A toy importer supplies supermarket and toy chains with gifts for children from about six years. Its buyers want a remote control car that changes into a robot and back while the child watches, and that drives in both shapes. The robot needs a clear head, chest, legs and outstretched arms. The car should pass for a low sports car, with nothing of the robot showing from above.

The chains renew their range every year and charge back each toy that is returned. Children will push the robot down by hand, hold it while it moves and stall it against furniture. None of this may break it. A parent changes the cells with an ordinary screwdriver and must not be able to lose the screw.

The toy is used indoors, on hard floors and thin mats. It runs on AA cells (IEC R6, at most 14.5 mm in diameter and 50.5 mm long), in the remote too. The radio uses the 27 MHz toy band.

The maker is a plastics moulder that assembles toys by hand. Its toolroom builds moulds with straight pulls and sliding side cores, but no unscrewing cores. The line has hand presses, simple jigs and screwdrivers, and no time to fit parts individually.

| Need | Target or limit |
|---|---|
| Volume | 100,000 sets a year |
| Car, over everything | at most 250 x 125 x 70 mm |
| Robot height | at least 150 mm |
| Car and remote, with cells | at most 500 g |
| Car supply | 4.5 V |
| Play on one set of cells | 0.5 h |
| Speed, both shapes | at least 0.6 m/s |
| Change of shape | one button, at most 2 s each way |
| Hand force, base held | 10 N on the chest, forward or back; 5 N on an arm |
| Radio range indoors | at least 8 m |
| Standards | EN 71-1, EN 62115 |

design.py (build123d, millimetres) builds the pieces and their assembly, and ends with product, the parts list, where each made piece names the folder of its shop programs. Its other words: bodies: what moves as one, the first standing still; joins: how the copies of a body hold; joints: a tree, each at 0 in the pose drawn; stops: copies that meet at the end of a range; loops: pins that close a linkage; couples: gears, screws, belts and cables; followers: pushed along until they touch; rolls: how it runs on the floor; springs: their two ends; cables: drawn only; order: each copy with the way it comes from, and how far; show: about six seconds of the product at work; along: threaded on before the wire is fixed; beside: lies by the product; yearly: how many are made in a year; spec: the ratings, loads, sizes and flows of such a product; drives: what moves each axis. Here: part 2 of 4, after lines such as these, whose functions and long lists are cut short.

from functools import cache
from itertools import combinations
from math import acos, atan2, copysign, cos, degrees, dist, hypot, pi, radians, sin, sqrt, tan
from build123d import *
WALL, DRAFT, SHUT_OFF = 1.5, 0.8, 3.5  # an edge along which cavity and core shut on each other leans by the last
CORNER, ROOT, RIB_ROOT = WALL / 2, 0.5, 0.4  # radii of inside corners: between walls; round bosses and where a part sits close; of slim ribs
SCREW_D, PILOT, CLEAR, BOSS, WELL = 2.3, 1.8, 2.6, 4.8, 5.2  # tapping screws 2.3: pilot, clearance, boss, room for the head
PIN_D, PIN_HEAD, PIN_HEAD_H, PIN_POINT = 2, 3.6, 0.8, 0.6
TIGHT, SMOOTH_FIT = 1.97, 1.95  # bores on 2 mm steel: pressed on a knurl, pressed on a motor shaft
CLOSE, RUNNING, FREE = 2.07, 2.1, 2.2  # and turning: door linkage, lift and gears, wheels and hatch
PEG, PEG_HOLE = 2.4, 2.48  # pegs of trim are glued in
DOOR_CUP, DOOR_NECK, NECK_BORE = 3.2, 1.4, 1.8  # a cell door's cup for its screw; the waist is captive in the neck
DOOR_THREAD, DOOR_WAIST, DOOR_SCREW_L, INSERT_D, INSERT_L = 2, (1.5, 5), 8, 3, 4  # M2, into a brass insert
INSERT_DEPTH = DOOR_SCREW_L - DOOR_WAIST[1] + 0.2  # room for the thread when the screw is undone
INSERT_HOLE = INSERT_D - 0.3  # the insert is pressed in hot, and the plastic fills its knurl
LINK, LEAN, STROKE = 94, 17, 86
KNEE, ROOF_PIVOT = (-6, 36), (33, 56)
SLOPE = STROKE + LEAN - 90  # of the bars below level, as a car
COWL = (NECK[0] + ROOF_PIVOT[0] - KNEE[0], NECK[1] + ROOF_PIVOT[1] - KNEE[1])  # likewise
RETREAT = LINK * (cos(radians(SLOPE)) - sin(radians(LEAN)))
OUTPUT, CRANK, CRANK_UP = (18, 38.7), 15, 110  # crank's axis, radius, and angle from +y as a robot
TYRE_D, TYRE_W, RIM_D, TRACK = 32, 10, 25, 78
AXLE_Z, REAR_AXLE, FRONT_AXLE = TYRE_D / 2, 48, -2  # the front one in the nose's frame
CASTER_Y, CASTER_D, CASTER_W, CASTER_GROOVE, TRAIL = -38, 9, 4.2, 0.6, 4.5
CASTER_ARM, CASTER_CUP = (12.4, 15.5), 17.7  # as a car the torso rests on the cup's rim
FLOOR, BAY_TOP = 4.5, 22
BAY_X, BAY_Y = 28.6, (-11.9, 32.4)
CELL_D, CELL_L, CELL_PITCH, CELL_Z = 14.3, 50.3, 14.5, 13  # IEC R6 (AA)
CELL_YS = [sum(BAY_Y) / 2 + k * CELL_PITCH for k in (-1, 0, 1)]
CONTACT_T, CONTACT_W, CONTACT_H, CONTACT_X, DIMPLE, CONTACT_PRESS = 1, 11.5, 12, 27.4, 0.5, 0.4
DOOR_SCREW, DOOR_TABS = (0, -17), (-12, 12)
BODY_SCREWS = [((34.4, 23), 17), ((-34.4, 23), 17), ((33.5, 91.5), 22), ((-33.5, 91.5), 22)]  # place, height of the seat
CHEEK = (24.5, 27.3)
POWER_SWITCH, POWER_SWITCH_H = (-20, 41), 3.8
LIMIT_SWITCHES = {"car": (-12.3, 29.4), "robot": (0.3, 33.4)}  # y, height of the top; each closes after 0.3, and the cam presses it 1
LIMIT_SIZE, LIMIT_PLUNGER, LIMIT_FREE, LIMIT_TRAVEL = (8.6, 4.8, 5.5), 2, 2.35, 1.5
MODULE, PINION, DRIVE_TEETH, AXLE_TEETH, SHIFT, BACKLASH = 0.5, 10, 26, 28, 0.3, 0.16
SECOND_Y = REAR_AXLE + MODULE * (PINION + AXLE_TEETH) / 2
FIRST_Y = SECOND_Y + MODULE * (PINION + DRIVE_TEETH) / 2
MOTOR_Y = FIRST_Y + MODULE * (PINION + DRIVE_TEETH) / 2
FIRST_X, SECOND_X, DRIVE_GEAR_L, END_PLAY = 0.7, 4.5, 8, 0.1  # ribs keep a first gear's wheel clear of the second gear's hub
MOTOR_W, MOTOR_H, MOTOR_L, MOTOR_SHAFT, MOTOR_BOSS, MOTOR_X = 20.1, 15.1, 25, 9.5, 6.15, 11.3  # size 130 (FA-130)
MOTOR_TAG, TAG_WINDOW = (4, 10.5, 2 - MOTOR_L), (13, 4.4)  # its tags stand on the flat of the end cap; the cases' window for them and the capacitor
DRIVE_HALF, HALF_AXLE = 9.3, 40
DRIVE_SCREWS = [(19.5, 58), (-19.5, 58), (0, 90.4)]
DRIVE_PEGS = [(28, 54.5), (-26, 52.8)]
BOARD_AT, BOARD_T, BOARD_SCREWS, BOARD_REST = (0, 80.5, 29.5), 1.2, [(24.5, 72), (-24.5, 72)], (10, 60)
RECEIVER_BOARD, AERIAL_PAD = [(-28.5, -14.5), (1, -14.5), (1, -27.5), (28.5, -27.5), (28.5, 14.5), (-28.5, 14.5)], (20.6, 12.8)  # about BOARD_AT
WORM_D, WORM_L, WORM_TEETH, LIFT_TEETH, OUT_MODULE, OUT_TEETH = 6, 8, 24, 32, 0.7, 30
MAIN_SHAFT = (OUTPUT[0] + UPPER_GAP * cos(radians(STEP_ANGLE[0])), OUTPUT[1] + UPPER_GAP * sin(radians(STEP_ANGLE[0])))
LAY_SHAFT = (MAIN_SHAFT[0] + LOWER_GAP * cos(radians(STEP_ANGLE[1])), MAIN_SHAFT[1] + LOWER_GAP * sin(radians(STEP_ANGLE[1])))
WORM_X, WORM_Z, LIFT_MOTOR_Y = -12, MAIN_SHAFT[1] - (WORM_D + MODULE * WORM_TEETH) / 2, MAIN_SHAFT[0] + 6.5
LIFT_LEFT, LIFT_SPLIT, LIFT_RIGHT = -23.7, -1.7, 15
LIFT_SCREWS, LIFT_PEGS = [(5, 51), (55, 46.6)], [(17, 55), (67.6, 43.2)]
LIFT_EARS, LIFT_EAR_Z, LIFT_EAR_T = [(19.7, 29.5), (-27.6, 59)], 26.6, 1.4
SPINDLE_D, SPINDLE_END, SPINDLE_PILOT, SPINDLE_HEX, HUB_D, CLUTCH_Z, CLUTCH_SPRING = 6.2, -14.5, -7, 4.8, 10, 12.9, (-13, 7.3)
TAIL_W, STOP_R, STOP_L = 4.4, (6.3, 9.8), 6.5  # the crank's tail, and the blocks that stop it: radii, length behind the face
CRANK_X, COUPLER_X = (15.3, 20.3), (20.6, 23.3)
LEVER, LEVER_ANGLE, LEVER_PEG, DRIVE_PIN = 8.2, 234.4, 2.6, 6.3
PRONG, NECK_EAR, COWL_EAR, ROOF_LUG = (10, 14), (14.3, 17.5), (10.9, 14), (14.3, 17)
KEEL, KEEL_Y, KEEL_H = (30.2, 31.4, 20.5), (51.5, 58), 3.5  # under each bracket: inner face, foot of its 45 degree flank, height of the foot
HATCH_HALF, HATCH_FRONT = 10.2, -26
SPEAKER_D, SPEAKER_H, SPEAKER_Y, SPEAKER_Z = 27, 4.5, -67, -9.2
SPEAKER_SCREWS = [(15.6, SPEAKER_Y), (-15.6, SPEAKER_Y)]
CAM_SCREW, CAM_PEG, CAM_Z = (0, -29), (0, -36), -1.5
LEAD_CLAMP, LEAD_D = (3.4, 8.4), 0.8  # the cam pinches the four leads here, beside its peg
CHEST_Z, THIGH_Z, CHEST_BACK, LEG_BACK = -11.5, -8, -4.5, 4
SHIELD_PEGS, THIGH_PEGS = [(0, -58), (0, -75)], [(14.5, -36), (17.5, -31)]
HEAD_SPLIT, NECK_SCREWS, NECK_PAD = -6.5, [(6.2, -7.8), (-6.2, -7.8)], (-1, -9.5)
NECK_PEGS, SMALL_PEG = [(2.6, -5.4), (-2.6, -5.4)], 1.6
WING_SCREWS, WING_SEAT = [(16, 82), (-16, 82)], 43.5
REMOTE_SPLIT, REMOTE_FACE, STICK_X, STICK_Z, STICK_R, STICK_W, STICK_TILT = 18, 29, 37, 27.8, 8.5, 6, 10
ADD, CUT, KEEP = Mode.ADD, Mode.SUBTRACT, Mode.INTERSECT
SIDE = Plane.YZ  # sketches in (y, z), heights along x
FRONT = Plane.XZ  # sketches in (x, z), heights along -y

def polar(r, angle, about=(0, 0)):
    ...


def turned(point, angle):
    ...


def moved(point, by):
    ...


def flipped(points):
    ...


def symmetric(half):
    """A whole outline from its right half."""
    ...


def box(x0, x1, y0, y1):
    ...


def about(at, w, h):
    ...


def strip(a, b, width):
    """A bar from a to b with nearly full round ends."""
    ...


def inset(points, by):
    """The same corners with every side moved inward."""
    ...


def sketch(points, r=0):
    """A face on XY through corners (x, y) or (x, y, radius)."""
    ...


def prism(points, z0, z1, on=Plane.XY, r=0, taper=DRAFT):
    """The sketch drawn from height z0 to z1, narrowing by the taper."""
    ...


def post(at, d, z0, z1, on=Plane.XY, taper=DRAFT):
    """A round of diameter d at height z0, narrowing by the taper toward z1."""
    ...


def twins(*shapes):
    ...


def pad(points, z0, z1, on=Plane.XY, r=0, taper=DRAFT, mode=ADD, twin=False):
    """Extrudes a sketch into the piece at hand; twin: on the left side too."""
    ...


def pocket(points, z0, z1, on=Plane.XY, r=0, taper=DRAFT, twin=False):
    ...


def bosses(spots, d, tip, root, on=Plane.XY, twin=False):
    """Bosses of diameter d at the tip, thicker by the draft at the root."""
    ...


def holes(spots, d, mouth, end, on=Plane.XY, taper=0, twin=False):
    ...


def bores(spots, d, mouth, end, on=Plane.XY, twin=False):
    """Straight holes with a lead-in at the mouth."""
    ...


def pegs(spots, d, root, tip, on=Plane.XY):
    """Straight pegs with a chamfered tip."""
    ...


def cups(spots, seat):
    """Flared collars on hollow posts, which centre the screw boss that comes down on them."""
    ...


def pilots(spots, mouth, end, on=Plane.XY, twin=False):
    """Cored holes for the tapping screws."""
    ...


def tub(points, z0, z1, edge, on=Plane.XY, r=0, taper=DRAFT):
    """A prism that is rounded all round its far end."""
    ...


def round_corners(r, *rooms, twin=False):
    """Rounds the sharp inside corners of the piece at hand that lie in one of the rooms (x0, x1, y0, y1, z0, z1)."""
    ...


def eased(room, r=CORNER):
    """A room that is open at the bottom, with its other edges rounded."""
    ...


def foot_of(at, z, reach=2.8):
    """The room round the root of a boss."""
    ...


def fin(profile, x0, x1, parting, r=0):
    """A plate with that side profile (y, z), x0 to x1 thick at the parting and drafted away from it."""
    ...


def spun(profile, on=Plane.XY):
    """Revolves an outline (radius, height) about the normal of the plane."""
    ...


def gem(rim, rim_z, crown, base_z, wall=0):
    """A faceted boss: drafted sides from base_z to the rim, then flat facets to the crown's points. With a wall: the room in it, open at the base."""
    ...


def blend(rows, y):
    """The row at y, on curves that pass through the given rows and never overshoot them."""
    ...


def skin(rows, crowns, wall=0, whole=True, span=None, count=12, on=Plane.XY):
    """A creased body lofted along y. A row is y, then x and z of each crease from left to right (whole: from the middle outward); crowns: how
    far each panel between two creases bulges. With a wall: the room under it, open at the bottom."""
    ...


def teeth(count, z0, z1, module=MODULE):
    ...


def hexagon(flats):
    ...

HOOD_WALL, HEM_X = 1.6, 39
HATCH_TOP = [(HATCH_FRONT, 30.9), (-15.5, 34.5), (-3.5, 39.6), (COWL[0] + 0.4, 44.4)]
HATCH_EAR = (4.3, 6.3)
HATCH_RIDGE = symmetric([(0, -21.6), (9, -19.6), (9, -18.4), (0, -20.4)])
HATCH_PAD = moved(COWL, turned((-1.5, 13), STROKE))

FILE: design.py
def make_hatch():
    """In the nose's frame, shut."""
    with BuildPart() as hatch:
        ridge = [[(x, y, z - 0.5 * abs(x) / HATCH_HALF - down) for x, down in ((-11, 0), (0, 0), (11, 0), (11, 1.6), (0, 1.6), (-11, 1.6))] for y, z in HATCH_TOP]
        lid = loft([Face(Wire.make_polygon(ring)) for ring in ridge], ruled=True)
        add(prism(HATCH_RIDGE, 25, 40, taper=0) & lid.translate((0, 0, -0.6)))  # a chevron across its inner face
        pad([(-HATCH_HALF, HATCH_FRONT + 0.05, 2.7), (HATCH_HALF, HATCH_FRONT + 0.05, 2.7), (HATCH_HALF, COWL[0] + 0.3), (-HATCH_HALF, COWL[0] + 0.3)], 20, 50, taper=0, mode=KEEP)
        y, z = COWL
        add(twins(fin([(y - 5.5, 40.4), (y - 2.6, z - 2.6, 2.4), (y + 2.6, z - 2.6, 2.4), (y + 2.8, z + 2), (y + 0.2, 43.2)], *HATCH_EAR, 43.2)))
        pad(box(HATCH_EAR[1] - 0.5, 9, y - 3.6, y - 1.9), 41.4, z + 3.4)  # takes the spring's leg
        pad(about((0, HATCH_PAD[0]), 3, 1.6), 37.4, HATCH_PAD[1] + 0.2, taper=0)  # rides on the head
        bores([COWL], FREE, HATCH_EAR[1], 0, SIDE, twin=True)
    return hatch.part


HEAD = [(-3.6, 3.6, 5.6, 2.6), (-1.5, 5.6, 7.4, 3.6), (3, 7.2, 9, 4.6), (8, 8.2, 10.2, 5.2), (13, 8.4, 10, 5.2), (17, 7.6, 8.4, 4.3), (20, 5.4, 5.8, 2.8), (22, 2.4, 2.8, 1.4)]  # z, half width, depth of face, of skull


@cache
def head_half(face, wall=0):
    """The face or the skull, from the split plane outward; a room reaches a little past that plane."""
    way, rings = -1 if face else 1, []
    z0, z1 = HEAD[0][0] + wall, HEAD[-1][0] - wall
    for k in range(15):
        share = (1 - cos(pi * k / 14)) / 4 + k / 28
        z = z0 + (z1 - z0) * share
        _, half, *depths = blend(HEAD, z + wall * (share - 0.5))
        half, depth, back = half - wall, max(depths[not face] - wall, 0.5), bool(wall)
        at = lambda x, d: (x, HEAD_SPLIT + way * d, z + (0.5 - share) * d * 0.1)
        sides = [Edge.make_bezier(at(s * half, -back), at(s * half * 0.95, depth * 0.55), at(s * half * 0.55, depth * (0.82 if face else 1)), at(0, depth)) for s in (1, -1)]
        rings.append(Wire([*sides, Edge.make_line(at(half, -back), at(-half, -back))]))
    return Solid.make_loft(rings)


FACE_RELIEF = [  # outline (x, z) on the right, height over the skin
    ([(0.7, 8.6), (5.4, 12.8), (7.3, 16), (6, 18.6), (4.6, 17.6), (4.4, 14), (0.7, 10.2)], 0.9), ([(0.6, 6.5), (6.2, 8.6), (7, 11.4), (5.8, 11.4), (5.2, 10), (0.6, 7.7)], 0.7)]


def make_face():
    y = -HEAD_SPLIT
    with BuildPart() as face:
        add(head_half(True))
        relief = [(symmetric([(0, 5.6), (1.3, 9), (1.2, 15), (2.2, 21), (0, 21.4)]), 1.2), (symmetric([(0, -2.4), (3, -1), (3.8, 1.6), (0, 0.2)]), 0.8)]
        relief += [(side, high) for half, high in FACE_RELIEF for side in (half, flipped(half))]
        add([prism(outline, y + 0.5, y + 14, FRONT, taper=0.6) & head_half(True).translate((0, -high, 0)) for outline, high in relief])
        add([prism(eye, y + 2, y + 14, FRONT, taper=0) - head_half(True).translate((0, 0.5, 0)) for eye in ([(1.4, 4.6), (5, 5.6), (5.4, 7.4), (1.6, 6)], [(-1.4, 4.6), (-5, 5.6), (-5.4, 7.4), (-1.6, 6)])], mode=CUT)
        pad(symmetric([(0, -11), (8.7, -11, 2), (8.7, -4.6), (4, -2.6), (0, -2.6)]), y, y + WALL, FRONT, taper=0)  # collar
        add(head_half(True, 1.4), mode=CUT)
        holes(NECK_SCREWS, CLEAR, y - 1, y + 2, FRONT)
        pegs(NECK_PEGS, SMALL_PEG, y, y - 1.4, FRONT)
    return face.part


def make_skull():
    y = -HEAD_SPLIT
    with BuildPart() as skull:
        add(head_half(False))
        pad(symmetric([(0, -11), (8.7, -11, 2), (8.7, -4.6), (4, -2.6), (0, -2.6)]), y, y - WALL, FRONT, taper=0)
        pad(box(-4, 4, -3, 3), y - 1, 0, FRONT)
        add(post((0, 0), 5.6, -3.9, 3.9, SIDE, 0))
        add(head_half(False, 1.4), mode=CUT)
        bosses(NECK_SCREWS, 4.4, y - 4.7, y - 1, FRONT)
        pad(about((0, NECK_PAD[1]), 3, 2.6), y - 1, -NECK_PAD[0], FRONT)  # the roof's rib presses here
        pilots(NECK_SCREWS, y, y - 7, FRONT)
        holes(NECK_PEGS, SMALL_PEG + 0.1, y, y - WALL, FRONT)
        bores([(0, 0)], FREE, 4, -6, SIDE)
    return skull.part


# ---------------------------------------------------------------- torso: the car's floor plate. The knee is at the origin, the front faces -z.

def facets(z, *points):
    return [(x, y, z) for x, y in points]


ARMOUR = [  # rim, its height, crown
    (symmetric([(13, -85), (19.6, -77), (19.6, -59), (14, -49)]), -7, facets(CHEST_Z, *symmetric([(10, -82.5), (16.4, -74), (15.6, -61), (7, -52)]))),
    (symmetric([(11.6, -54), (11.6, -33), (1.5, -16.5)]), -4.8, facets(-10, *symmetric([(6, -51), (6.4, -42)])) + [(0, -32, -8.8), (0, -21, -6.6)])]
SIDE_ARMOUR = [
    ([(7, -57), (21, -56.5), (22.6, -53.5), (20.4, -42), (7, -39)], -5.6, [(9, -54, -9.2), (17.5, -53.5, -8.6), (16, -45, -8.8), (9, -43, -9.2)]),
    ([(9.8, -45), (19.8, -45), (23.8, -27), (23.8, -22), (9.8, -21)], -4.9, facets(THIGH_Z, (10.9, -42), (18, -42), (21.8, -28.5), (13.5, -26), (10.9, -30))),
    ([(10.2, -26), (24.1, -26), (24.1, -7), (10.2, -7)], -3.4, [(12, -22, -7.2), (21, -23, -7.2), (21.5, -16, -6.6), (12, -13.5, -6.2)]),
    ([(9.9, -11), (23.9, -11), (23.9, 4.2), (9.9, 4.2)], -2, facets(-5, *box(10.5, 23.3, -8.6, 1.4)))]
TORSO_BACK = [(20, LEG_BACK), (-24, LEG_BACK), (-43, CHEST_BACK), (-120, CHEST_BACK), (-120, 20), (20, 20)]
KNEE_FACE = 24.05
CAM_WAY = box(-8.1, 8.1, -30, -14)  # for the cam and the leads
SOUND_SLOT = [(6.2, -66.2), (7.6, -64.8), (14, -70.6), (12.4, -72.8)]
PUSH_PIN = polar(DRIVE_PIN, 90 + STROKE / 2 - SLOPE, (-LINK, 0))


def armour(wall=0):
    return [gem(*plate, LEG_BACK + 1, wall) for plate in ARMOUR] + twins(*(gem(*plate, LEG_BACK + 1, wall) for plate in SIDE_ARMOUR))


def make_torso():
    with BuildPart() as torso:
        add(armour())
        add(armour(WALL), mode=CUT)
        pocket(TORSO_BACK, -30, 30, SIDE, taper=0)
        y, z = PUSH_PIN
        add(twins(fin([(-83.7, CHEST_BACK), (-83.7, -7.4), (-LINK - 3.2, -3.6, 3), (y - 2.9, z + 2.5, 2.3), (y + 2.6, z + 2.5, 2.3), (-LINK + 3.6, 1)], *PRONG, CHEST_BACK)))
        add(twins(fin([(-3.4, -4), (-3.2, LEG_BACK), (3.2, LEG_BACK), (3.4, -3)], 20, 23.3, -4)))
        add(twins(*(post((x, -5), 1.5, -4.9, -5.5, taper=15) for x in (12.6, 15.5, 18.4, 21.3))))  # rivets
        add(twins(*(prism(box(12.5, 21, y - 0.7, y + 0.7), -6.1, z, taper=12) for y, z in ((-17, -7.3), (-20, -7.6)))))  # ribs of the knee guards
        # seats of speaker and cam
        add(post((0, SPEAKER_Y), SPEAKER_D + 2.8, CHEST_Z + 1, SPEAKER_Z + 2, taper=0) & gem(*ARMOUR[0], LEG_BACK, 0.7))
        holes([(0, SPEAKER_Y)], SPEAKER_D + 0.3, 0, SPEAKER_Z)
        holes([(0, SPEAKER_Y)], SPEAKER_D - 2.4, 0, CHEST_Z + WALL)
        add([post(at, 4.4, SPEAKER_Z + SPEAKER_H, CHEST_Z, taper=-DRAFT) & gem(*ARMOUR[0], LEG_BACK, 0.7) for at in SPEAKER_SCREWS])
        holes([(0, SPEAKER_Y)], SPEAKER_D + 0.3, 0, SPEAKER_Z)
        holes(SPEAKER_SCREWS, 6.3, 0, SPEAKER_Z + SPEAKER_H)
        pilots(SPEAKER_SCREWS, SPEAKER_Z + SPEAKER_H, SPEAKER_Z + SPEAKER_H - 6)
        pocket(CAM_WAY, CAM_Z - 0.1, LEG_BACK + 1, taper=-SHUT_OFF)
        add(post(CAM_SCREW, BOSS, CAM_Z, -9, taper=-DRAFT) & gem(*ARMOUR[1], LEG_BACK, 0.7))
        pilots([CAM_SCREW], CAM_Z, CAM_Z - 5.2)
        bosses([CAM_PEG], 3.8, CAM_Z, -8)
        add(prism(box(*LEAD_CLAMP, CAM_PEG[1] - 0.5, CAM_PEG[1] + 0.5), CAM_Z - LEAD_D, -10, taper=-DRAFT) & gem(*ARMOUR[1], LEG_BACK, 0.7))
        pegs([CAM_PEG], PEG, CAM_Z, CAM_Z + 1.8)
        pocket(SOUND_SLOT, -14, CHEST_Z + WALL + 0.05, r=0.4, taper=0, twin=True)
        holes(SHIELD_PEGS, PEG_HOLE, -14, -9.4)
        holes(THIGH_PEGS, PEG_HOLE, -10, -5, twin=True)
        bores([(0, 0)], RUNNING, KNEE_FACE, 0, SIDE, twin=True)
        bores([(-LINK, 0)], RUNNING, PRONG[1], 0, SIDE, twin=True)
        bores([PUSH_PIN], TIGHT, PRONG[1], 0, SIDE, twin=True)
    return torso.part


SHIELD = [(0, -80), (12.6, -79), (11.6, -73.6), (5.4, -66.4), (7.6, -63.8), (15, -70.6), (15.2, -68.4), (6.4, -60.6), (4.6, -53.8), (0, -53)]


def make_shield():
    z = CHEST_Z
    with BuildPart() as shield:
        pad(symmetric(SHIELD), z, z - 1.2, taper=0)
        add(gem(symmetric([(11.6, -78.6), (10.6, -73.8), (0, -63)]), z - 1.1, [(-6, -78, z - 2), (6, -78, z - 2), (0, -73, z - 2.6)], z - 0.5))
        add(gem(symmetric([(0, -66), (5.6, -61), (4, -54.4), (0, -53.8)]), z - 1.1, [(0, -62, z - 2), (0, -55.5, z - 1.6)], z - 0.5))
        pegs(SHIELD_PEGS, PEG, z, z + 1.7)
    return shield.part


THIGH_PLATE = [(11.2, -37), (15.8, -41.2), (18, -39.5), (21.4, -28.4), (14.4, -28.4)]


def make_right_thigh_plate():
    z = THIGH_Z
    with BuildPart() as plate:
        pad(THIGH_PLATE, z, z - 1, taper=0)
        add([prism(strip(a, b, 2), z - 0.9, z - 1.6, taper=20) for a, b in (((14.6, -38), (16.9, -38)), ((13.6, -34.6), (18, -34.6)), ((14.8, -31), (19.2, -31)))])
        pegs(THIGH_PEGS, PEG, z, z + 2)
    return plate.part


def make_left_thigh_plate():
    with BuildPart() as plate:
        add(make_right_thigh_plate().mirror(Plane.YZ))
    return plate.part


CAM_FACE, CAM_HEEL, CAM_SEAT = -3.5, 2.8, CAM_Z + 1.4


def make_switch_cam():
    """Its face presses the front limit switch as a car, its finger the rear one as a robot. A fork on the knee's shaft backs both."""
    with BuildPart() as cam:
        pad(box(-3.5, 3.5, CAM_PEG[1] - 3, CAM_HEEL - 0.6), CAM_Z, CAM_Z + 1.6, r=0.8, taper=0)
        pad(box(0, LEAD_CLAMP[1], CAM_PEG[1] - 1.2, CAM_PEG[1] + 1.2), CAM_Z, CAM_Z + 1.6, r=0.6, taper=0)
        add(fin([(-12.5, CAM_Z), (-11, CAM_FACE), (CAM_HEEL - 0.3, CAM_FACE, 1.8), (CAM_HEEL, CAM_Z), (CAM_HEEL - 0.1, 8), (CAM_HEEL - 1.7, 8), (CAM_HEEL - 2.2, CAM_Z + 1), (-12, CAM_Z + 1)], -3.7, 3.7, CAM_Z))
        r = RUNNING / 2
        pad(box(-3.5, 3.5, -r - 1.6, 0), CAM_Z, 1.2, taper=0)
        pocket([(-r, -r, r - 0.05), (r, -r, r - 0.05), (r + 0.12, 9), (-r - 0.12, 9)], -5, 5, SIDE, taper=0)
        holes([CAM_SCREW], CLEAR, 2, -3)
        holes([CAM_SCREW], 4.7, 2, CAM_SEAT)
        holes([CAM_PEG], PEG + 0.2, 2, -3)
    return cam.part


# ---------------------------------------------------------------- base: the car's tail

FLOOR_PLAN = [(0, 3), (38.2, 3), (38.6, 29), (32.4, 29), (32.4, 66.5), (40.5, 66.5), (40, 84), (38.2, 94), (35, 95.6), (0, 95.6)]
FOOT_PLAN = [(9.8, -11), (9.8, -23), (15.6, -32), (16, -35.5), (22.6, -35.5), (24.2, -24), (24.4, -11)]
FOOT_SIDE = [(-37, FLOOR), (-37, 6.8), (-31.8, 7.3), (-31.2, 9), (-27.8, 9.4), (-27.2, 11), (-23, 11.6), (-22.4, 22.6, 6.5), (-15.6, 23.6), (-15.2, 27), (-11.9, 27), (-11.7, FLOOR)]
FOOT_ROOM = [(-30, 3), (-29.8, 7.4), (-21.4, 10.2), (-20.8, 21.2, 5), (-13.65, 22), (-13.4, 3)]
INSTEP_SIDE = [(-22, FLOOR), (-21.6, 23, 7.5), (-12.4, 23.4), (-12.3, FLOOR)]
INSTEP_ROOM = [(-20.5, 3), (-20.1, 21.5, 6), (-13.65, 21.8), (-13.4, 3)]
ARM_WINDOW = box(-7.1, 7.1, -23.4, -19.5)  # at its top
CHEEK_SIDE = [(-12.4, BAY_TOP - 1), (-11.4, 42, 3.5), (-1, 42, 3.5), (2, 28), (23, 28), (ROOF_PIVOT[0] - 3.4, ROOF_PIVOT[1] + 3.2, 3), (ROOF_PIVOT[0] + 3.3, ROOF_PIVOT[1] + 3.2, 3), (37.2, BAY_TOP - 1)]
CONTACTS = {"bridges": [(-1, 0, 1), (1, 1, 2)], "minus": (1, 0), "plus": (-1, 2)}  # side, cells


def cheek_face(at):
    """The drafted outside of a cheek, under the head of the shaft at (y, z)."""
    return CHEEK[1] - (at[1] - PIN_HEAD / 2 - BAY_TOP) * tan(radians(0.6))


def bay(ys, floor, ceiling, wall):
    """The walls of a cell bay or, with wall = 0, its room."""
    solid = prism(box(-BAY_X - wall, BAY_X + wall, ys[0] - wall, ys[1] + wall), floor, ceiling + wall, taper=0.6)
    return solid if wall else eased(solid, ROOT)


def contact_slots(spans, z, ceiling, ys):
    """Ribs at both edges of each contact plate, with the plate's slot in them. spans: side, first y, last y."""
    low, high = z - CONTACT_H / 2 + 2, z + CONTACT_H / 2
    ribs = [prism(box(side * (CONTACT_X - 1.2), side * (BAY_X + 0.5), max(y - 0.7, ys[0] - 0.5) - 1.6 * (k == 0), min(y + 0.7, ys[1] + 0.5) + 1.6 * k), ceiling + 0.2, low, taper=0.6)
            for side, *edges in spans for k, y in enumerate(edges)]
    add(ribs)
    round_corners(RIB_ROOT, *((CONTACT_X - 1.3, CONTACT_X - 1, y - 0.3, y + 0.3, low, ceiling) for y in ys), twin=True)
    for side, a, b in spans:
        pocket(box(side * (CONTACT_X - 0.08), side * (CONTACT_X + CONTACT_T + 0.08), a - 0.25, b + 0.25), low - 0.2, high, taper=0.6)


def span(side, *ys):
    return (side, min(ys) - CONTACT_W / 2, max(ys) + CONTACT_W / 2)


def door_cup(at, z):
    """Sinks the screw's head in a door whose outside is at z. The thread is turned through the neck once, and then keeps the screw in it."""
    add(post(at, 6.6, z, z + DOOR_CUP))
    holes([at], 4.5, z, z + DOOR_CUP - DOOR_NECK)
    holes([at], NECK_BORE, z, z + DOOR_CUP)


def insert_seat(at, face, end):
    """In the boss that a door's cup bears on: room for the undone thread, then the insert on its shoulder."""
    holes([at], INSERT_D + 0.4, face, face + INSERT_DEPTH, taper=DRAFT)
    holes([at], INSERT_HOLE, face, face + INSERT_DEPTH + INSERT_L)
    holes([at], DOOR_THREAD + 0.4, face + INSERT_DEPTH, end, taper=0.6)


SADDLE_Y, DOOR_FACE = sum(KEEL_Y) / 2 - RETREAT, FLOOR - WALL + DOOR_CUP
SADDLE = [(BAY_X + 0.7, KEEL[2] - 2.5), (KEEL[1] + 1.2, KEEL[2] - 2.5), (KEEL[1] + 4.2, KEEL[2] + 1.4), (KEEL[1] + 4.2, KEEL[2] + 2.9), (KEEL[1] + 3.05, KEEL[2] + 2.9),
          (KEEL[1] + 0.1, KEEL[2] - 0.05), (BAY_X + 0.7, KEEL[2] - 0.05)]


def make_chassis():
    ceiling, deck = BAY_TOP - WALL, FLOOR + WALL
    with BuildPart() as chassis:
        pad(symmetric(FLOOR_PLAN), FLOOR, deck, taper=0)
        add(bay(BAY_Y, FLOOR, ceiling, WALL))
        round_corners(ROOT, (-31, 31, 0, 35, deck, deck))
        # posts for gearboxes and rear body, and the seats of the switches
        with BuildPart():
            pad(box(-45, 45, 0, 100), FLOOR, deck, taper=0)
            pad(about(POWER_SWITCH, 7, 11.4), FLOOR + 1, FLOOR + 4.4, taper=0)
            bosses(DRIVE_SCREWS, BOSS, AXLE_Z - WALL, FLOOR + 1)
            for at, top in BODY_SCREWS:
                bosses([at], WELL + 2.2, top, FLOOR + 1)
            round_corners(ROOT, (-45, 45, 0, 100, deck, deck))
            pad(symmetric(FLOOR_PLAN), 0, 30, taper=0, mode=KEEP)
        bosses(LIFT_EARS[:1], BOSS, LIFT_EAR_Z, BAY_TOP - 0.5)
        pad(box(-20, 10, 12, 13.4), BAY_TOP - 0.5, MOTOR_LOW - WALL - 0.1)  # the lift case rests on it
        w, d, h = LIMIT_SIZE
        for y, top in LIMIT_SWITCHES.values():
            pad(about((0, y), w + 2.8, d + 2.8), BAY_TOP - 0.5, top - 2.5)
        round_corners(ROOT, (-23, 23, -9, 33, BAY_TOP, BAY_TOP))
        # cheeks: they carry the knee and the roof's pivot
        cheek = fin(CHEEK_SIDE, *CHEEK, BAY_TOP)
        add(twins(cheek & prism(box(0, 30, -20, BAY_Y[1] + 1), 0, 30, taper=0)))
        round_corners(ROOT, (CHEEK[0], CHEEK[0], -14, 35, BAY_TOP, BAY_TOP), twin=True)
        add(twins(cheek))
        # feet with their ankles, and the ribbed instep between them
        add(twins(prism(FOOT_SIDE, 5, 30, SIDE, taper=0) & prism(FOOT_PLAN, FLOOR, 28)))
        pad(INSTEP_SIDE, -10.4, 10.4, SIDE, taper=0)
        add([post(polar(7.1, angle, (-14.3, 15.7)), 1.3, -7, 7, SIDE, 0) for angle in (104, 119, 134)])
        add(twins(fin([(-22.9, FLOOR), (-22.5, 24, 8), (-13, 24.2), (-12.8, FLOOR)], 7.2, 8.8, FLOOR)))
        add(twins(eased(prism(FOOT_ROOM, 5, 30, SIDE, taper=0) & prism(inset(FOOT_PLAN, WALL), FLOOR, 28), ROOT)), mode=CUT)
        add(eased(prism(INSTEP_ROOM, -9, 9, SIDE, taper=0) & prism(box(-8.3, 8.3, -30, 0), FLOOR, 25), ROOT), mode=CUT)
        pocket(ARM_WINDOW, CASTER_ARM[0], FLOOR - 1, taper=-SHUT_OFF)  # lets the core reach under the arm
        pad([(-7.2, -21), (7.2, -21), (3, CASTER_Y), (-3, CASTER_Y)], CASTER_ARM[0], CASTER_ARM[1] + 0.2)
        pad(box(-0.7, 0.7, CASTER_Y + 3.6, -21), CASTER_ARM[1], CASTER_ARM[1] + 1.1, taper=0)
        add(post((0, CASTER_Y), 8.8, CASTER_ARM[0], CASTER_CUP))
        holes([(0, CASTER_Y)], 6.6, CASTER_CUP, CASTER_ARM[1])
        bores([(0, CASTER_Y)], 4.7, CASTER_ARM[0], 20)
        add(twins(*(prism(box(11, 23, y - 0.45, y + 0.45), 26.8, 27.4, taper=12) for y in (-14.4, -12.7))))  # ribs on the ankles
        round_corners(ROOT, (24, 24.5, -13.5, -13, FLOOR, BAY_TOP), twin=True)
        # the cheeks' buttresses and bores
        pad(box(CHEEK[0] - 0.3, CHEEK[1] + 0.3, BAY_Y[1] + 0.5, 37.6), FLOOR + 1, BAY_TOP - 0.5, twin=True)
        for at in (KNEE, ROOF_PIVOT):
            bores([at], TIGHT, cheek_face(at), 23, SIDE, twin=True)
        pad(SADDLE, -SADDLE_Y - 1.4, -SADDLE_Y + 1.4, FRONT, taper=0, twin=True)  # takes the keel of each bracket
        # cell bay
        add(bay(BAY_Y, FLOOR, ceiling, 0), mode=CUT)
        add([prism(about((0, y + CELL_PITCH / 2), 44, 1.2), ceiling, ceiling - 2.8, taper=0) for y in CELL_YS[:2]])
        round_corners(ROOT, (-23, 23, CELL_YS[0], CELL_YS[2], ceiling, ceiling))
        ends = [(side, CELL_YS[k]) for side, k in (CONTACTS["minus"], CONTACTS["plus"])]
        contact_slots([span(side, CELL_YS[a], CELL_YS[b]) for side, a, b in CONTACTS["bridges"]] + [span(*end) for end in ends], CELL_Z, ceiling, BAY_Y)
        add([prism(about((side * (CONTACT_X + CONTACT_T / 2), y), 1.1, 3.4), ceiling - 2, BAY_TOP + 0.01, taper=0) for side, y in ends], mode=CUT)
        boss = [post(DOOR_SCREW, 5.8, DOOR_FACE, 23, taper=-0.6), *(prism(box(-2.1, 2.1, DOOR_SCREW[1], y), 23, z, taper=0.6) for y, z in ((BAY_Y[0] - 1, DOOR_FACE), (-21, CASTER_ARM[0])))]
        add([solid & prism(inset(INSTEP_SIDE, 0.7), -5, 5, SIDE, taper=0) for solid in boss])
        insert_seat(DOOR_SCREW, DOOR_FACE, 19.8)
        add([prism(about((x, BAY_Y[1] + 0.6), 6.6, 2), FLOOR - 1, FLOOR + 3.4, taper=0) for x in DOOR_TABS], mode=CUT)
        # pockets of the switches and holes of the posts
        for y, top in LIMIT_SWITCHES.values():
            pocket(about((0, y), w + 0.15, d + 0.15), top, top - h, taper=0)
            add(tub(about((0, y), w - 2.4, d - 1.4), top - h, BAY_TOP, ROOT, r=CORNER), mode=CUT)
            pocket(about((w / 2, y), 5, 3), top, top - h - 1.5)
        pocket(about(POWER_SWITCH, 4.6, 8.8), FLOOR + WALL, FLOOR + 5, taper=0)
        pocket(about(POWER_SWITCH, 2.6, 4.6), FLOOR - 1, FLOOR + 2, taper=0)
        pilots(DRIVE_SCREWS, AXLE_Z - WALL, FLOOR + 1.2)
        pilots(LIFT_EARS[:1], LIFT_EAR_Z, ceiling + 0.9)
        for at, top in BODY_SCREWS:
            holes([at], WELL, top - WALL, FLOOR - 1, taper=-DRAFT)
            holes([at], CLEAR, top, top - 2)
            cups([at], top)
        add(twins(prism(box(BAY_X + 1, 31.4, 20.4, 25.6), FLOOR + 1, 16)))
    return chassis.part


def door_tabs(xs, y, z):
    """Tabs that step up from a door's edge at y and reach over the floor."""
    add([fin([(y - 1.5, z - WALL), (y, z - WALL), (y, z + WALL + 0.2), (y + 1.9, z + WALL + 0.2), (y + 1.9, z + 2.9), (y - 1.3, z + 2.9)], x - 3, x + 3, z - WALL) for x in xs])


def make_battery_door():
    with BuildPart() as door_:
        pad(box(-BAY_X - 1, BAY_X + 1, BAY_Y[0] - 1, BAY_Y[1] + 1.2), FLOOR - WALL, FLOOR, r=1, taper=0)
        pad(strip(DOOR_SCREW, (0, BAY_Y[0] + 2), 7), FLOOR - WALL, FLOOR, taper=0)
        door_tabs(DOOR_TABS, BAY_Y[1] + 1.2, FLOOR)
        add([prism(about((x, sum(BAY_Y) / 2), 1.2, 34), FLOOR, CELL_Z - CELL_D / 2 - 0.1, taper=0) for x in (-17, 17)])
        door_cup(DOOR_SCREW, FLOOR - WALL)
    return door_.part


TAIL = [  # y; middle, edge of the engine cover, valley, crest of the fender, shoulder, foot
    (-1, 0, 12, 24, 11, 29, 8.8, 36, 9.6, 39.6, 8, 40.6, 0), (6, 0, 17, 24, 16, 29, 13, 36, 14.2, 39.7, 11.6, 40.9, 0), (14, 0, 26, 24, 24.5, 29, 19.6, 35.6, 21, 39.9, 16.6, 41.3, 0),
    (25, 0, 41, 24, 38.5, 29, 28.4, 35.6, 29.6, 40.6, 24.6, 42.3, 0), (38, 0, 56.5, 24.6, 53.4, 29.8, 36.4, 36.6, 37.6, 43, 33.6, 44.8, 0),
    (50, 0, 55.6, 24.8, 52.4, 31, 38.6, 37.6, 39.6, 43.6, 36.4, 45.4, 0), (68, 0, 51, 24.6, 48.2, 31.4, 38.2, 37.6, 38.6, 43.2, 34, 45, 0),
    (85, 0, 45, 24, 43, 31, 37, 36.8, 36.6, 42, 31.4, 44.2, 0), (99, 0, 39.5, 23.5, 38.4, 30, 34.4, 35.4, 33.4, 40, 28.4, 42.4, 0)]
TAIL_CROWNS = (0.025, 0.02, 0.06, 0.12, 0.004)
TAIL_PLAN = symmetric([(50, 1), (50, 88), (40, 97.6), (0, 98.2)])
TAIL_GAP, TAIL_DECK = 30.7, 39.6
ARCH_R = TYRE_D / 2 + 2


@cache
def tail(wall=0):
    """The valleys of the outside have a radius, and so have the corners of the room under the engine cover and along the tail."""
    body, plan = skin(TAIL, TAIL_CROWNS, wall, count=14), prism(inset(TAIL_PLAN, wall), -3, 60, taper=0.6)
    crease = lambda x: [edge for edge in body.edges() if edge.length > 90 and abs(abs((edge @ 0.5).X) - x) < 2]
    if wall < HOOD_WALL:
        return (body if wall else body.fillet(CORNER, crease(TAIL_GAP))) & plan
    room = (body.fillet(CORNER, crease(24)) & plan).solid()
    return room.fillet(ROOT, [edge for edge in room.edges() if min((edge @ t).Y for t in (0, 1)) > 94 and (edge @ 0.5).Z > 30])


def arch():
    """Its sides lean, as the mould's halves shut along them."""
    side = [(ARCH_R / cos(radians(SHUT_OFF)) + (AXLE_Z - z) * tan(radians(SHUT_OFF)), z, r) for z, r in ((-5, 0), (AXLE_Z + ARCH_R, ARCH_R - 0.5))]
    return [(REAR_AXLE + y, z, r) for y, z, r in symmetric(side)[::-1]]

def make_rear_body():
    with BuildPart() as body:
        add(tail())
        add(tail(HOOD_WALL), mode=CUT)
        pocket(box(-60, 60, -10, 110), FLOOR, -10, taper=0)
        pocket([(-TAIL_GAP, -5), (TAIL_GAP, -5), (TAIL_GAP, 34), (28.6, TAIL_DECK), (-28.6, TAIL_DECK), (-TAIL_GAP, 34)], 0, 65, taper=-0.6)
        pocket(arch(), 33, 50, SIDE, taper=0, twin=True)
        pocket([(37.2, 30), (38.8, 30), (34.6, 50), (33, 50)], 25, 45, r=0.5, taper=0, twin=True)  # slot along each pod
        add(twins(*(prism(outline, 10, 40, taper=0) - tail(0.45) for outline in ([(32.2, 7), (38, 7), (37.8, 11), (32.2, 12.5)], [(32.2, 15), (37.6, 13.6), (37.4, 22), (32.2, 19.5)]))), mode=CUT)
        add([prism(about((0, y), 24 - k * 2, 2), 40, 60, r=0.6, taper=0) for k, y in enumerate((52, 58, 64, 70))], mode=CUT)  # louvres
        add([post(at, BOSS, top, 42, taper=-0.6) & tail(0.8) for at, top in BODY_SCREWS])
        add([post(at, PILOT, top, 42, taper=0.6) & tail(1.3) for at, top in BODY_SCREWS], mode=CUT)
        # flat seats for the wing
        holes(WING_SCREWS, 7, WING_SEAT, 55, taper=-DRAFT)
        add([post(at, 9, WING_SEAT - 2, 50, taper=0) & tail(0.8) for at in WING_SCREWS])
        holes(WING_SCREWS, 7, WING_SEAT, 55, taper=-DRAFT)
        holes(WING_SCREWS, CLEAR, 38, 50)
    return body.part


WING_Z = 55


def make_wing():
    with BuildPart() as wing:
        pad(symmetric([(0, 79), (20, 78.6), (41, 83), (41, 96), (20, 93.4), (0, 94)]), WING_Z, WING_Z + 3.2)
        add(twins(fin([(81, WING_Z), (86, WING_Z - 6), (95, WING_Z - 5), (97.4, WING_Z), (97.2, WING_Z + 4.4), (82, WING_Z + 3.8)], 40.4, 42, WING_Z)))
        bosses(WING_SCREWS, BOSS, WING_SEAT, WING_Z)
        add([fin([(y, WING_SEAT + 2.4), (y + 3.4, WING_SEAT + 2.6), (y + 10, WING_Z), (y, WING_Z)], x - 0.7, x + 0.7, WING_Z) for x, y in WING_SCREWS])
        pilots(WING_SCREWS, WING_SEAT, WING_Z)
    return wing.part


# ---------------------------------------------------------------- wheels: about their axis, the outside up

HUB_L, HUB_BACK = 7.4, -0.3


def hub(driven):
    """A driven hub is pressed on until its axle bottoms; the other turns on a headed pin."""
    r = RIM_D / 2
    with BuildPart() as wheel:
        add(spun([(r - 1.3, 0), (r - 0.06, 0), (r + 0.04, TYRE_W - 3.4), (r + 0.04, TYRE_W - 1), (r + 0.9, TYRE_W - 1), (r + 0.9, TYRE_W), (r - 1.3, TYRE_W), (r - 1.5, TYRE_W - 1)]))
        add(spun([(0, HUB_BACK), (2.4, HUB_BACK), (2.55, 6.2), (3.7, 6.2), (3.7, TYRE_W - 1), (3.5, TYRE_W - 0.4), (2.2, TYRE_W - 0.4), (2.1, HUB_BACK + HUB_L), (0, HUB_BACK + HUB_L)]))
        with PolarLocations(0, 5):
            add([prism([(2.8, 0.1 * s), (r - 0.9, 1.5 * s), (r - 0.9, 2.9 * s), (2.8, 1.9 * s)], 6.6, TYRE_W - 1, taper=0) for s in (1, -1)])
        if driven:
            add(post((0, 0), 4.6, HUB_BACK + HUB_L, HUB_BACK + HUB_L + 1, taper=0))
            bores([(0, 0)], TIGHT, HUB_BACK, HUB_BACK + HUB_L)
        else:
            bores([(0, 0)], FREE, HUB_BACK + HUB_L, -1)
    return wheel.part


def make_front_hub():
    return hub(False)


def make_rear_hub():
    return hub(True)


def make_tyre():
    """Its bore is 2.5 % under the rim, over which it is stretched."""
    r, bore, out = RIM_D / 2, 0.975 * RIM_D / 2, TYRE_D / 2
    with BuildPart() as tyre:
        add(spun([(bore - 0.08, 0), (out - 0.11, 0, 1), (out, TYRE_W, 1), (r + 1, TYRE_W), (r + 1, TYRE_W - 1), (bore, TYRE_W - 1), (bore, TYRE_W - 3.4)]))
        with PolarLocations(0, 24, 7.5):
            add(prism(box(out - 0.65, out + 1, -0.7, 0.7), -1, TYRE_W + 1, taper=0.6), mode=CUT)
    return tyre.part


def make_caster_fork():
    """About its stem; the wheel trails toward +y."""
    under, half, z = CASTER_ARM[0] - 0.1, CASTER_W / 2 + 0.2, CASTER_D / 2
    with BuildPart() as fork:
        pad([(-4, -3.6, 1.6), (4, -3.6, 1.6), (4, TRAIL + 2.7), (-4, TRAIL + 2.7)], under - 2, under, taper=0)
        add(twins(fin([(-2, under - 2), (TRAIL - 1.8, z - 2.4, 2), (TRAIL + 2.6, z - 2.4, 2), (TRAIL + 2.7, under - 2)], half, 4, under - 2)))
        add(post((0, 0), 4.5, under, CASTER_ARM[1] + 0.3, taper=0.6))
        pilots([(0, 0)], CASTER_ARM[1] + 0.3, under - 3)
        bores([(TRAIL, z)], TIGHT, 4, -5, SIDE)
    return fork.part


def make_caster_wheel():
    r, h = CASTER_D / 2, CASTER_W / 2
    with BuildPart() as wheel:
        rib = [(FREE / 2, h), (2, h), (r, h - 0.3, 0.5), (r, 0.55, 0.3), (r - CASTER_GROOVE, 0.4)]  # a groove parts the tread in two
        add(spun([(x, -z, *corner) for x, z, *corner in rib] + rib[::-1]))
    return wheel.part


# ---------------------------------------------------------------- gears, about their axis

def make_motor_pinion():
    """Pressed on until the ram meets the shaft's end."""
    with BuildPart() as gear:
        teeth(PINION, 0, 4.8)
        bores([(0, 0)], SMOOTH_FIT, 4.8, -1)
    return gear.part


def make_drive_gear():
    with BuildPart() as gear:
        add(post((0, 0), 4.6, 0, 0.8, taper=0))
        teeth(DRIVE_TEETH, 0.8, 3.3)
        teeth(PINION, 3.3, DRIVE_GEAR_L)
        holes([(0, 0)], RUNNING, -1, 9)
    return gear.part


def make_axle_gear():
    with BuildPart() as gear:
        add([post((0, 0), 4.4, 4.4, 0), post((0, 0), 4.4, 7, 8, taper=0)])
        teeth(AXLE_TEETH, 4.4, 7.4)
        bores([(0, 0)], TIGHT, 8, -1)
    return gear.part


WORM_BOTTOM = MAIN_SHAFT[0] - LIFT_MOTOR_Y + MOTOR_SHAFT  # of its blind bore: the motor's shaft stops there


def make_worm():
    """One start, right hand, module 0.5: its lead angle of 4.8 degrees locks it. The groove passes +x at z = 0."""
    lead, tip, root = pi * MODULE, WORM_D / 2 + MODULE * 0.95, WORM_D / 2 - 1.25 * MODULE
    half = lambda r: lead / 4 + 0.05 + (r - WORM_D / 2) * tan(radians(20))
    groove = Plane.XZ * sketch([(root, -half(root)), (tip + 0.2, -half(tip + 0.2)), (tip + 0.2, half(tip + 0.2)), (root, half(root))])
    turn = Solid.sweep(groove, Wire([Edge.make_helix(lead, lead, WORM_D / 2)]), is_frenet=True)
    with BuildPart() as worm:
        Cylinder(tip, WORM_L, rotation=(0, 0, 90))
        for k in range(-4, 3):
            add(turn.translate((0, 0, k * lead)), mode=CUT)
        bores([(0, 0)], SMOOTH_FIT, -WORM_L / 2, WORM_BOTTOM)
    return worm.part


def make_worm_gear():
    """Heights of this and the next five are x in the lift case."""
    with BuildPart() as gear:
        add(post((0, 0), 4.6, WORM_X - 2.4, WORM_X - 1.75, taper=0))
        teeth(WORM_TEETH, WORM_X - 1.75, WORM_X + 1.75)
        add(post((0, 0), 7, WORM_X + 1.75, -2, taper=1))
        teeth(PINION, -2, 2.7)
        holes([(0, 0)], RUNNING, -16, 4)
    return gear.part


def make_lay_gear():
    with BuildPart() as gear:
        teeth(LIFT_TEETH, -0.9, 2.1)
        teeth(PINION, 2.1, 7)
        holes([(0, 0)], RUNNING, -2, 8)
    return gear.part


def make_step_gear():
    with BuildPart() as gear:
        add(post((0, 0), 4.6, 2.9, 3.4, taper=0))
        teeth(LIFT_TEETH, 3.4, 6.4)
        teeth(PINION, 6.4, 13.2, OUT_MODULE)
        holes([(0, 0)], RUNNING, 2, 14)
    return gear.part


def ratchet(over=0):
    """Six ridges on the face of the crank's hub; their grooves run over at both ends. With flanks of 50 degrees and 30 N from the spring they slip at 0.3 to 0.35 N m."""
    high, top = 0.7, 0.4
    foot = top + (high + 0.2) / tan(radians(50))
    ridge = prism([(-foot, CLUTCH_Z + 0.2), (foot, CLUTCH_Z + 0.2), (top, CLUTCH_Z - high), (-top, CLUTCH_Z - high)], SPINDLE_D / 2 - 0.4 - over, HUB_D / 2 - 0.2 + over, SIDE, taper=0)
    return [ridge.rotate(Axis.Z, 60 * k) for k in range(6)]


def make_output_gear():
    """It turns and slides on the crank's spindle, and drives only through the ratchet."""
    with BuildPart() as gear:
        teeth(OUT_TEETH, CLUTCH_SPRING[1], CLUTCH_Z, OUT_MODULE)
        add(spun([(6.4, 13), (6.5, 10.4), (7.6, 10.4), (7.7, 13)]), mode=CUT)
        add(ratchet(0.6), mode=CUT)
        holes([(0, 0)], SPINDLE_D + 0.2, 6, 14)
    return gear.part


SEAT_FLOOR = SPINDLE_END - 1.4


def make_spring_seat():
    """Keyed and screwed on the spindle's end; it is the inner journal too."""
    z = CLUTCH_SPRING[0]
    with BuildPart() as seat:
        add([post((0, 0), 10, SPINDLE_END, z, taper=0), post((0, 0), 7, SPINDLE_END, SPINDLE_END - 5.5, taper=0.6)])
        pocket(hexagon(SPINDLE_HEX + 0.1), z, SPINDLE_END, taper=0)
        holes([(0, 0)], 4.7, SEAT_FLOOR, -21, taper=-0.6)
        holes([(0, 0)], CLEAR, z, -21)
    return seat.part


def coil(outer, wire, length):
    with BuildPart() as spring:
        add(post((0, 0), outer, 0, length, taper=0))
        holes([(0, 0)], outer - 2 * wire, 0, length)
    return spring.part


CLUTCH_COIL, STICK_COIL = (9.4, 1.2, CLUTCH_SPRING[1] - CLUTCH_SPRING[0]), (3.4, 0.3, 5.2)  # outside, wire, fitted length


def make_clutch_spring():
    return coil(*CLUTCH_COIL)


CRANK_TAIL = STOP_R[1]
CRANK_STOPS = [[moved(OUTPUT, turned(p, CRANK_UP + turn)) for p in box(-STOP_R[1], -STOP_R[0], way * (TAIL_W / 2 + 0.03), way * (TAIL_W / 2 + STOP_L))] for way, turn in ((1, 0), (-1, STROKE))]


def make_crank():
    """Web, hub, ratchet and spindle in one. The crank pin lies on +x, the tail on -x."""
    side = [(-CRANK_TAIL, TAIL_W / 2, 1), (-5.2, TAIL_W / 2, 0.6), (-3, 5.6, 3), (CRANK + 2.9, 2.8, 2.5)]
    with BuildPart() as crank:
        pad(side + [(x, -y, r) for x, y, r in side[::-1]], *CRANK_X)
        add([post((0, 0), HUB_D, CRANK_X[0], CLUTCH_Z, taper=0), post((0, 0), SPINDLE_D, CLUTCH_Z, 7, taper=0), post((0, 0), SPINDLE_D, 7, CLUTCH_SPRING[0] + 0.3, taper=0.6)])
        pad(hexagon(SPINDLE_HEX), CLUTCH_SPRING[0] + 0.3, SPINDLE_END, taper=0)
        add(ratchet())
        pocket([(4.6, -2.3), (CRANK - 2.6, -1.6), (CRANK - 2.6, 1.6), (4.6, 2.3)], CRANK_X[1], CRANK_X[0] + 2, r=0.6)
        holes([(0, 0)], 3.6, CRANK_X[1], SPINDLE_PILOT, taper=DRAFT)
        pilots([(0, 0)], SPINDLE_END, SPINDLE_PILOT + 0.1)
        bores([(CRANK, 0)], TIGHT, CRANK_X[1], 12)
    return crank.part


COUPLER = dist(OUTPUT, ROOF_PIVOT)


def make_coupler():
    with BuildPart() as link:
        pad(strip((0, 0), (COUPLER, 0), 5.6), *COUPLER_X, taper=0)
        bores([(0, 0), (COUPLER, 0)], RUNNING, COUPLER_X[1], 19)
    return link.part


# ---------------------------------------------------------------- gear cases

BACK_R = CORNER + WALL  # the outside of a corner
DRIVE_PLAN = [(14.3, 38.6, BACK_R), (14.3, MOTOR_Y - 11.8, CORNER), (38, MOTOR_Y - 11.8, BACK_R), (38, MOTOR_Y + 11.8, BACK_R)]
TYRE_NOTCH, TYRE_NOTCH_H = box(33.1, 40, MOTOR_Y - 13, MOTOR_Y - 9.8), 5.5  # clears the tyre
DRIVE_WEB = [(13, REAR_AXLE), (32.4, REAR_AXLE), (32.4, MOTOR_Y - 11), (13, MOTOR_Y - 11)]


def drive_half():
    """The upper half of the wheel gearbox, standing on the plane of the shafts."""
    roof = DRIVE_HALF - WALL
    with BuildPart() as half:
        add(tub(symmetric(DRIVE_PLAN), 0, DRIVE_HALF, ROOT + WALL))
        pad(DRIVE_WEB, 0, WALL, taper=0, twin=True)
        round_corners(ROOT, (13, 33, REAR_AXLE, MOTOR_Y, WALL, WALL), twin=True)
        pad(strip(DRIVE_SCREWS[2], (0, MOTOR_Y), 5.6), 0, WALL, taper=0)
        pad([(REAR_AXLE - 2.7, 0), (REAR_AXLE - 2.6, 2.6, 2.4), (REAR_AXLE + 2.6, 2.6, 2.4), (REAR_AXLE + 2.7, 0)], 13, 33.2, SIDE, taper=0, twin=True)
        pad(about((14.4, SECOND_Y), 2.6, 4.4), 0, 2.5, taper=0, twin=True)
        pocket(inset(symmetric(DRIVE_PLAN), WALL), 0, roof)
        inner, outer = FIRST_X - END_PLAY, FIRST_X + DRIVE_GEAR_L + END_PLAY  # faces on which a first gear's ends run
        motor_wall = [(outer, FIRST_Y - 3.4), (MOTOR_X - 0.1, FIRST_Y - 3.4), (MOTOR_X - 0.1, MOTOR_Y + 11), (9.3, MOTOR_Y + 11), (9.3, FIRST_Y + 5.4), (outer, FIRST_Y + 3.4)]
        for rib in (box(2.7, SECOND_X - END_PLAY, 39.5, SECOND_Y - 1.2), motor_wall):
            pad(rib, roof + 0.2, 0, taper=0.6, twin=True)
        pad(symmetric([(0.9, 39.5), (0.9, SECOND_Y + 2), (inner, SECOND_Y + 4), (inner, MOTOR_Y + 11)]), roof + 0.2, 0, taper=0.6)
        round_corners(ROOT, (-37, 37, 40, MOTOR_Y + 11, roof, roof), (-12, 12, 40, 41, 0, roof), (-12, 12, MOTOR_Y + 10, MOTOR_Y + 11, 0, roof))
        add(twins(*(prism(about((x, MOTOR_Y), 1.4, 12), roof + 0.2, MOTOR_H / 2 + 0.05, taper=0) for x in (16, 29))))
        pocket(TYRE_NOTCH, 0, TYRE_NOTCH_H, taper=SHUT_OFF, twin=True)
        holes([(REAR_AXLE, 0)], RUNNING, 1, 34, SIDE, twin=True)
        holes([(SECOND_Y, 0)], 2.04, -14.2, 14.2, SIDE)
        holes([(FIRST_Y, 0)], 2.04, -12, 12, SIDE)
        holes([(MOTOR_Y, 0)], MOTOR_BOSS + 0.05, 9, 12, SIDE, twin=True)
        holes([(MOTOR_Y, 0)], 10.1, 35, 39, SIDE, twin=True)
        holes(DRIVE_SCREWS, CLEAR, -1, 3)
    return half.part


def tag_windows():
    return twins(prism(about((MOTOR_X - MOTOR_TAG[2], MOTOR_Y), *TAG_WINDOW[::-1]), DRIVE_HALF + 1, DRIVE_HALF - WALL - 0.1, r=0.6, taper=0))


def make_upper_drive_case():
    with BuildPart() as case:
        add(drive_half())
        bosses(BOARD_SCREWS, BOSS, BOARD_AT[2] - AXLE_Z, DRIVE_HALF - 0.5)
        bosses(LIFT_EARS[1:], BOSS, LIFT_EAR_Z - AXLE_Z, 1)
        round_corners(ROOT, *(foot_of(at, DRIVE_HALF) for at in BOARD_SCREWS), foot_of(LIFT_EARS[1], WALL))
        pilots(BOARD_SCREWS, BOARD_AT[2] - AXLE_Z, DRIVE_HALF - WALL)
        add([prism(about(at, 6, 1.4), DRIVE_HALF - 0.5, BOARD_AT[2] - AXLE_Z) for at in ((-24, MOTOR_Y + 10), (24, MOTOR_Y + 10), BOARD_REST)])
        add(tag_windows(), mode=CUT)
        pilots(LIFT_EARS[1:], LIFT_EAR_Z - AXLE_Z, 1.2)
        holes(DRIVE_PEGS, PEG + 0.1, -1, 3)
    return case.part


def make_lower_drive_case():
    with BuildPart() as case:
        add(drive_half().mirror(Plane.XY))
        add([post(at, PEG, 0, WALL, taper=3) for at in DRIVE_PEGS])
        x, y = POWER_SWITCH
        pad(box(x + 1, -DRIVE_PLAN[1][0] + 0.7, y - 0.9, y + 0.9), 0, FLOOR + WALL + POWER_SWITCH_H + 0.1 - AXLE_Z)  # holds the power switch down
    return case.part


MOTOR_LOW, MOTOR_HIGH, MOTOR_END = WORM_Z - MOTOR_H / 2 - 0.3, WORM_Z + MOTOR_H / 2 + 0.3, LIFT_MOTOR_Y + MOTOR_L + 0.4
LIFT_ROOM = [(6, MOTOR_LOW, 6), (MOTOR_END, MOTOR_LOW), (MOTOR_END, MOTOR_HIGH), (49.6, MOTOR_HIGH), (47.5, 46.2), (36.5, 53.3, 7), (25, 53.3, 7), (6, 49.6, 9)]
GEAR_ROOM = [LIFT_ROOM[0], (49.6, MOTOR_LOW), *LIFT_ROOM[3:]]
LIFT_STEP = -19.9  # beyond it the case is lower, to clear the roof's lug


def motor_slots(grow=0):
    """For the motor's tags and its rear boss. They open toward the split, and lean as the mould's halves shut along them."""
    r, lean, outside = 5.1 + grow, tan(radians(SHUT_OFF)), WALL - 0.1 + grow
    tags = prism(box(MOTOR_END - 3.9 - grow, MOTOR_END - 1.2 + grow, MOTOR_HIGH - 0.6, MOTOR_HIGH + outside), WORM_X - TAG_WINDOW[0] / 2 - grow, 0, SIDE, taper=-SHUT_OFF)
    sides = [(WORM_X - r, r - r * lean, r - 0.1), (0, r - WORM_X * lean, 0)]
    boss = prism([(x, WORM_Z + way * half, corner) for way in (-1, 1) for x, half, corner in sides[::-way]], 1 - MOTOR_END, -3 - MOTOR_END, FRONT, taper=0)
    return [tags, boss & prism(box(0, MOTOR_END + outside, 0, 60), WORM_X - r - 0.1, 1, SIDE, taper=-SHUT_OFF)]


def lift_flange(way):
    """The tabs round the split that take screws and pegs."""
    anchors = {LIFT_SCREWS[0]: (10, 45), LIFT_SCREWS[1]: (55, 42), LIFT_PEGS[0]: (17, 49), LIFT_PEGS[1]: (65.6, 42.9)}
    add([prism(strip(at, to, 5.4), LIFT_SPLIT, LIFT_SPLIT + way * WALL, SIDE, taper=0) for at, to in anchors.items()])


def lift_ear(at, x):
    """A channel that reaches out from the wall at x, slotted for its screw."""
    way, (y, z) = copysign(1, at[0]), (at[1], LIFT_EAR_Z)
    channel = [(-3.8, -0.04), (3.8, -0.04), (3.8, 3.6), (2.6, 3.6), (2.6, LIFT_EAR_T + 0.04), (-2.6, LIFT_EAR_T + 0.04), (-2.6, 3.6), (-3.8, 3.6)]
    pad([moved(p, (y, z)) for p in channel], x, at[0] + 2.4 * way, SIDE, taper=0.6)
    pocket(strip(at, (at[0] + 5 * way, y), CLEAR), 24, 30, taper=0)


def make_left_lift_case():
    """It holds the motor and the inner ends of the shafts."""
    x = LIFT_LEFT + WALL
    with BuildPart() as case:
        add(tub(inset(LIFT_ROOM, -WALL), LIFT_SPLIT, LIFT_LEFT, ROOT + WALL, SIDE, BACK_R, 0.6))
        add(tub(box(0, 50, 49.5, 60), LIFT_LEFT - 1, LIFT_STEP, ROOT, SIDE, taper=0.6), mode=CUT)
        lift_flange(-1)
        add(prism(LIFT_ROOM, LIFT_SPLIT, x, SIDE, taper=0.6) - prism(box(0, 50, 49.5 - WALL, 60), LIFT_LEFT - 1, LIFT_STEP + WALL, SIDE, taper=0.6), mode=CUT)
        round_corners(ROOT, *((floor, floor, 0, 70, 20, 60) for floor in (x, LIFT_STEP + WALL)), (x, 0, MOTOR_END - 1, MOTOR_END, MOTOR_LOW, MOTOR_HIGH))
        pad(box(LIFT_MOTOR_Y - 1.7, LIFT_MOTOR_Y - 0.05, MOTOR_LOW - 0.5, WORM_Z + 4.5), x - 0.5, WORM_X, SIDE, taper=0.6)
        round_corners(ROOT, (x, WORM_X, LIFT_MOTOR_Y - 2, LIFT_MOTOR_Y - 1, MOTOR_LOW, WORM_Z + 5))  # the motor's face bears on the rib's other side
        add(motor_slots(), mode=CUT)
        holes([(WORM_X, WORM_Z)], MOTOR_BOSS + 0.05, -LIFT_MOTOR_Y, -LIFT_MOTOR_Y + 2, FRONT)
        bosses([OUTPUT], 10, SPINDLE_END - 0.3, x - 0.5, SIDE)
        holes([OUTPUT], 7.2, CLUTCH_SPRING[0], x, SIDE, 0.6)
        bosses([MAIN_SHAFT], 4.8, WORM_X - 2.6, x - 0.5, SIDE)
        holes([MAIN_SHAFT], 2.04, WORM_X, -20.3, SIDE)
        round_corners(ROOT, *((x, x, y - 6, y + 6, z - 6, z + 6) for y, z in (OUTPUT, MAIN_SHAFT)))
        lift_ear(LIFT_EARS[1], LIFT_LEFT + 1)
        holes(LIFT_SCREWS, CLEAR, 0, -4, SIDE)
        holes(LIFT_PEGS, PEG + 0.1, 0, -4, SIDE)
    return case.part


def make_right_lift_case():
    x = LIFT_RIGHT - WALL
    with BuildPart() as case:
        add(tub(inset(GEAR_ROOM, -WALL), LIFT_SPLIT, LIFT_RIGHT, ROOT + WALL, SIDE, BACK_R, 0.6))
        pad(inset(LIFT_ROOM, -WALL), LIFT_SPLIT, LIFT_SPLIT + WALL, SIDE, BACK_R, 0)
        lift_flange(1)
        bosses(LIFT_SCREWS, 4.6, LIFT_SPLIT + 5.6, LIFT_SPLIT + 1, SIDE)
        pocket(GEAR_ROOM, LIFT_SPLIT, x, SIDE, CORNER, 0.6)
        bosses([LAY_SHAFT], 4.8, 7.2, x + 0.5, SIDE)
        round_corners(ROOT, (x, x, 0, 60, 20, 60))
        holes([LAY_SHAFT], TIGHT, 7, x + 0.3, SIDE)
        bosses([MAIN_SHAFT], 4.8, 17.4, LIFT_RIGHT - 0.5, SIDE)
        holes([MAIN_SHAFT], 2.04, 13, 16.3, SIDE)
        holes([OUTPUT], HUB_D + 0.2, 12, 16, SIDE)
        add([prism(block, LIFT_RIGHT - 1.2, CRANK_X[0] + 3.2, SIDE, r=0.5, taper=0.6) for block in CRANK_STOPS])
        lift_ear(LIFT_EARS[0], LIFT_RIGHT - 1)
        pilots(LIFT_SCREWS, LIFT_SPLIT, LIFT_SPLIT + 6, SIDE)
        add([post(at, PEG, LIFT_SPLIT, LIFT_SPLIT - WALL, SIDE, 3) for at in LIFT_PEGS])
    return case.part


def make_receiver_board():
    with BuildPart() as board:
        pad(RECEIVER_BOARD, 0, BOARD_T, r=1, taper=0)
        holes([(x - BOARD_AT[0], y - BOARD_AT[1]) for x, y in BOARD_SCREWS], CLEAR, -1, 2)
    return board.part


# ---------------------------------------------------------------- remote

REMOTE_BODY = symmetric([(9, 24), (28, 22), (47, 17), (54.5, 5), (55, -14), (51, -27), (29, -28), (12, -29)])
REMOTE_TOP = facets(REMOTE_FACE, *symmetric([(8, 20), (27, 18.5), (44, 12), (49, -8), (46, -21), (26, -22), (10, -24)]))
GRIP = [(28.5, -22), (54, -18), (56.4, -34), (56.4, -40), (55.4, -58), (51, -62.5), (43, -60), (31, -38)]
GRIP_TOP = [(35, -24, 27), (48, -23, 27), (50, -36, 26), (40, -36, 26), (52, -56.5, 21.6), (46, -56, 21.6)]
GRIP_UNDER = facets(0, (36, -24), (48, -22), (50.5, -36), (51, -54), (46, -54), (38, -37))
PROW = symmetric([(0, -8.6), (24, -10.4), (22, -25), (10, -33), (7, -42.5), (0, -44)])
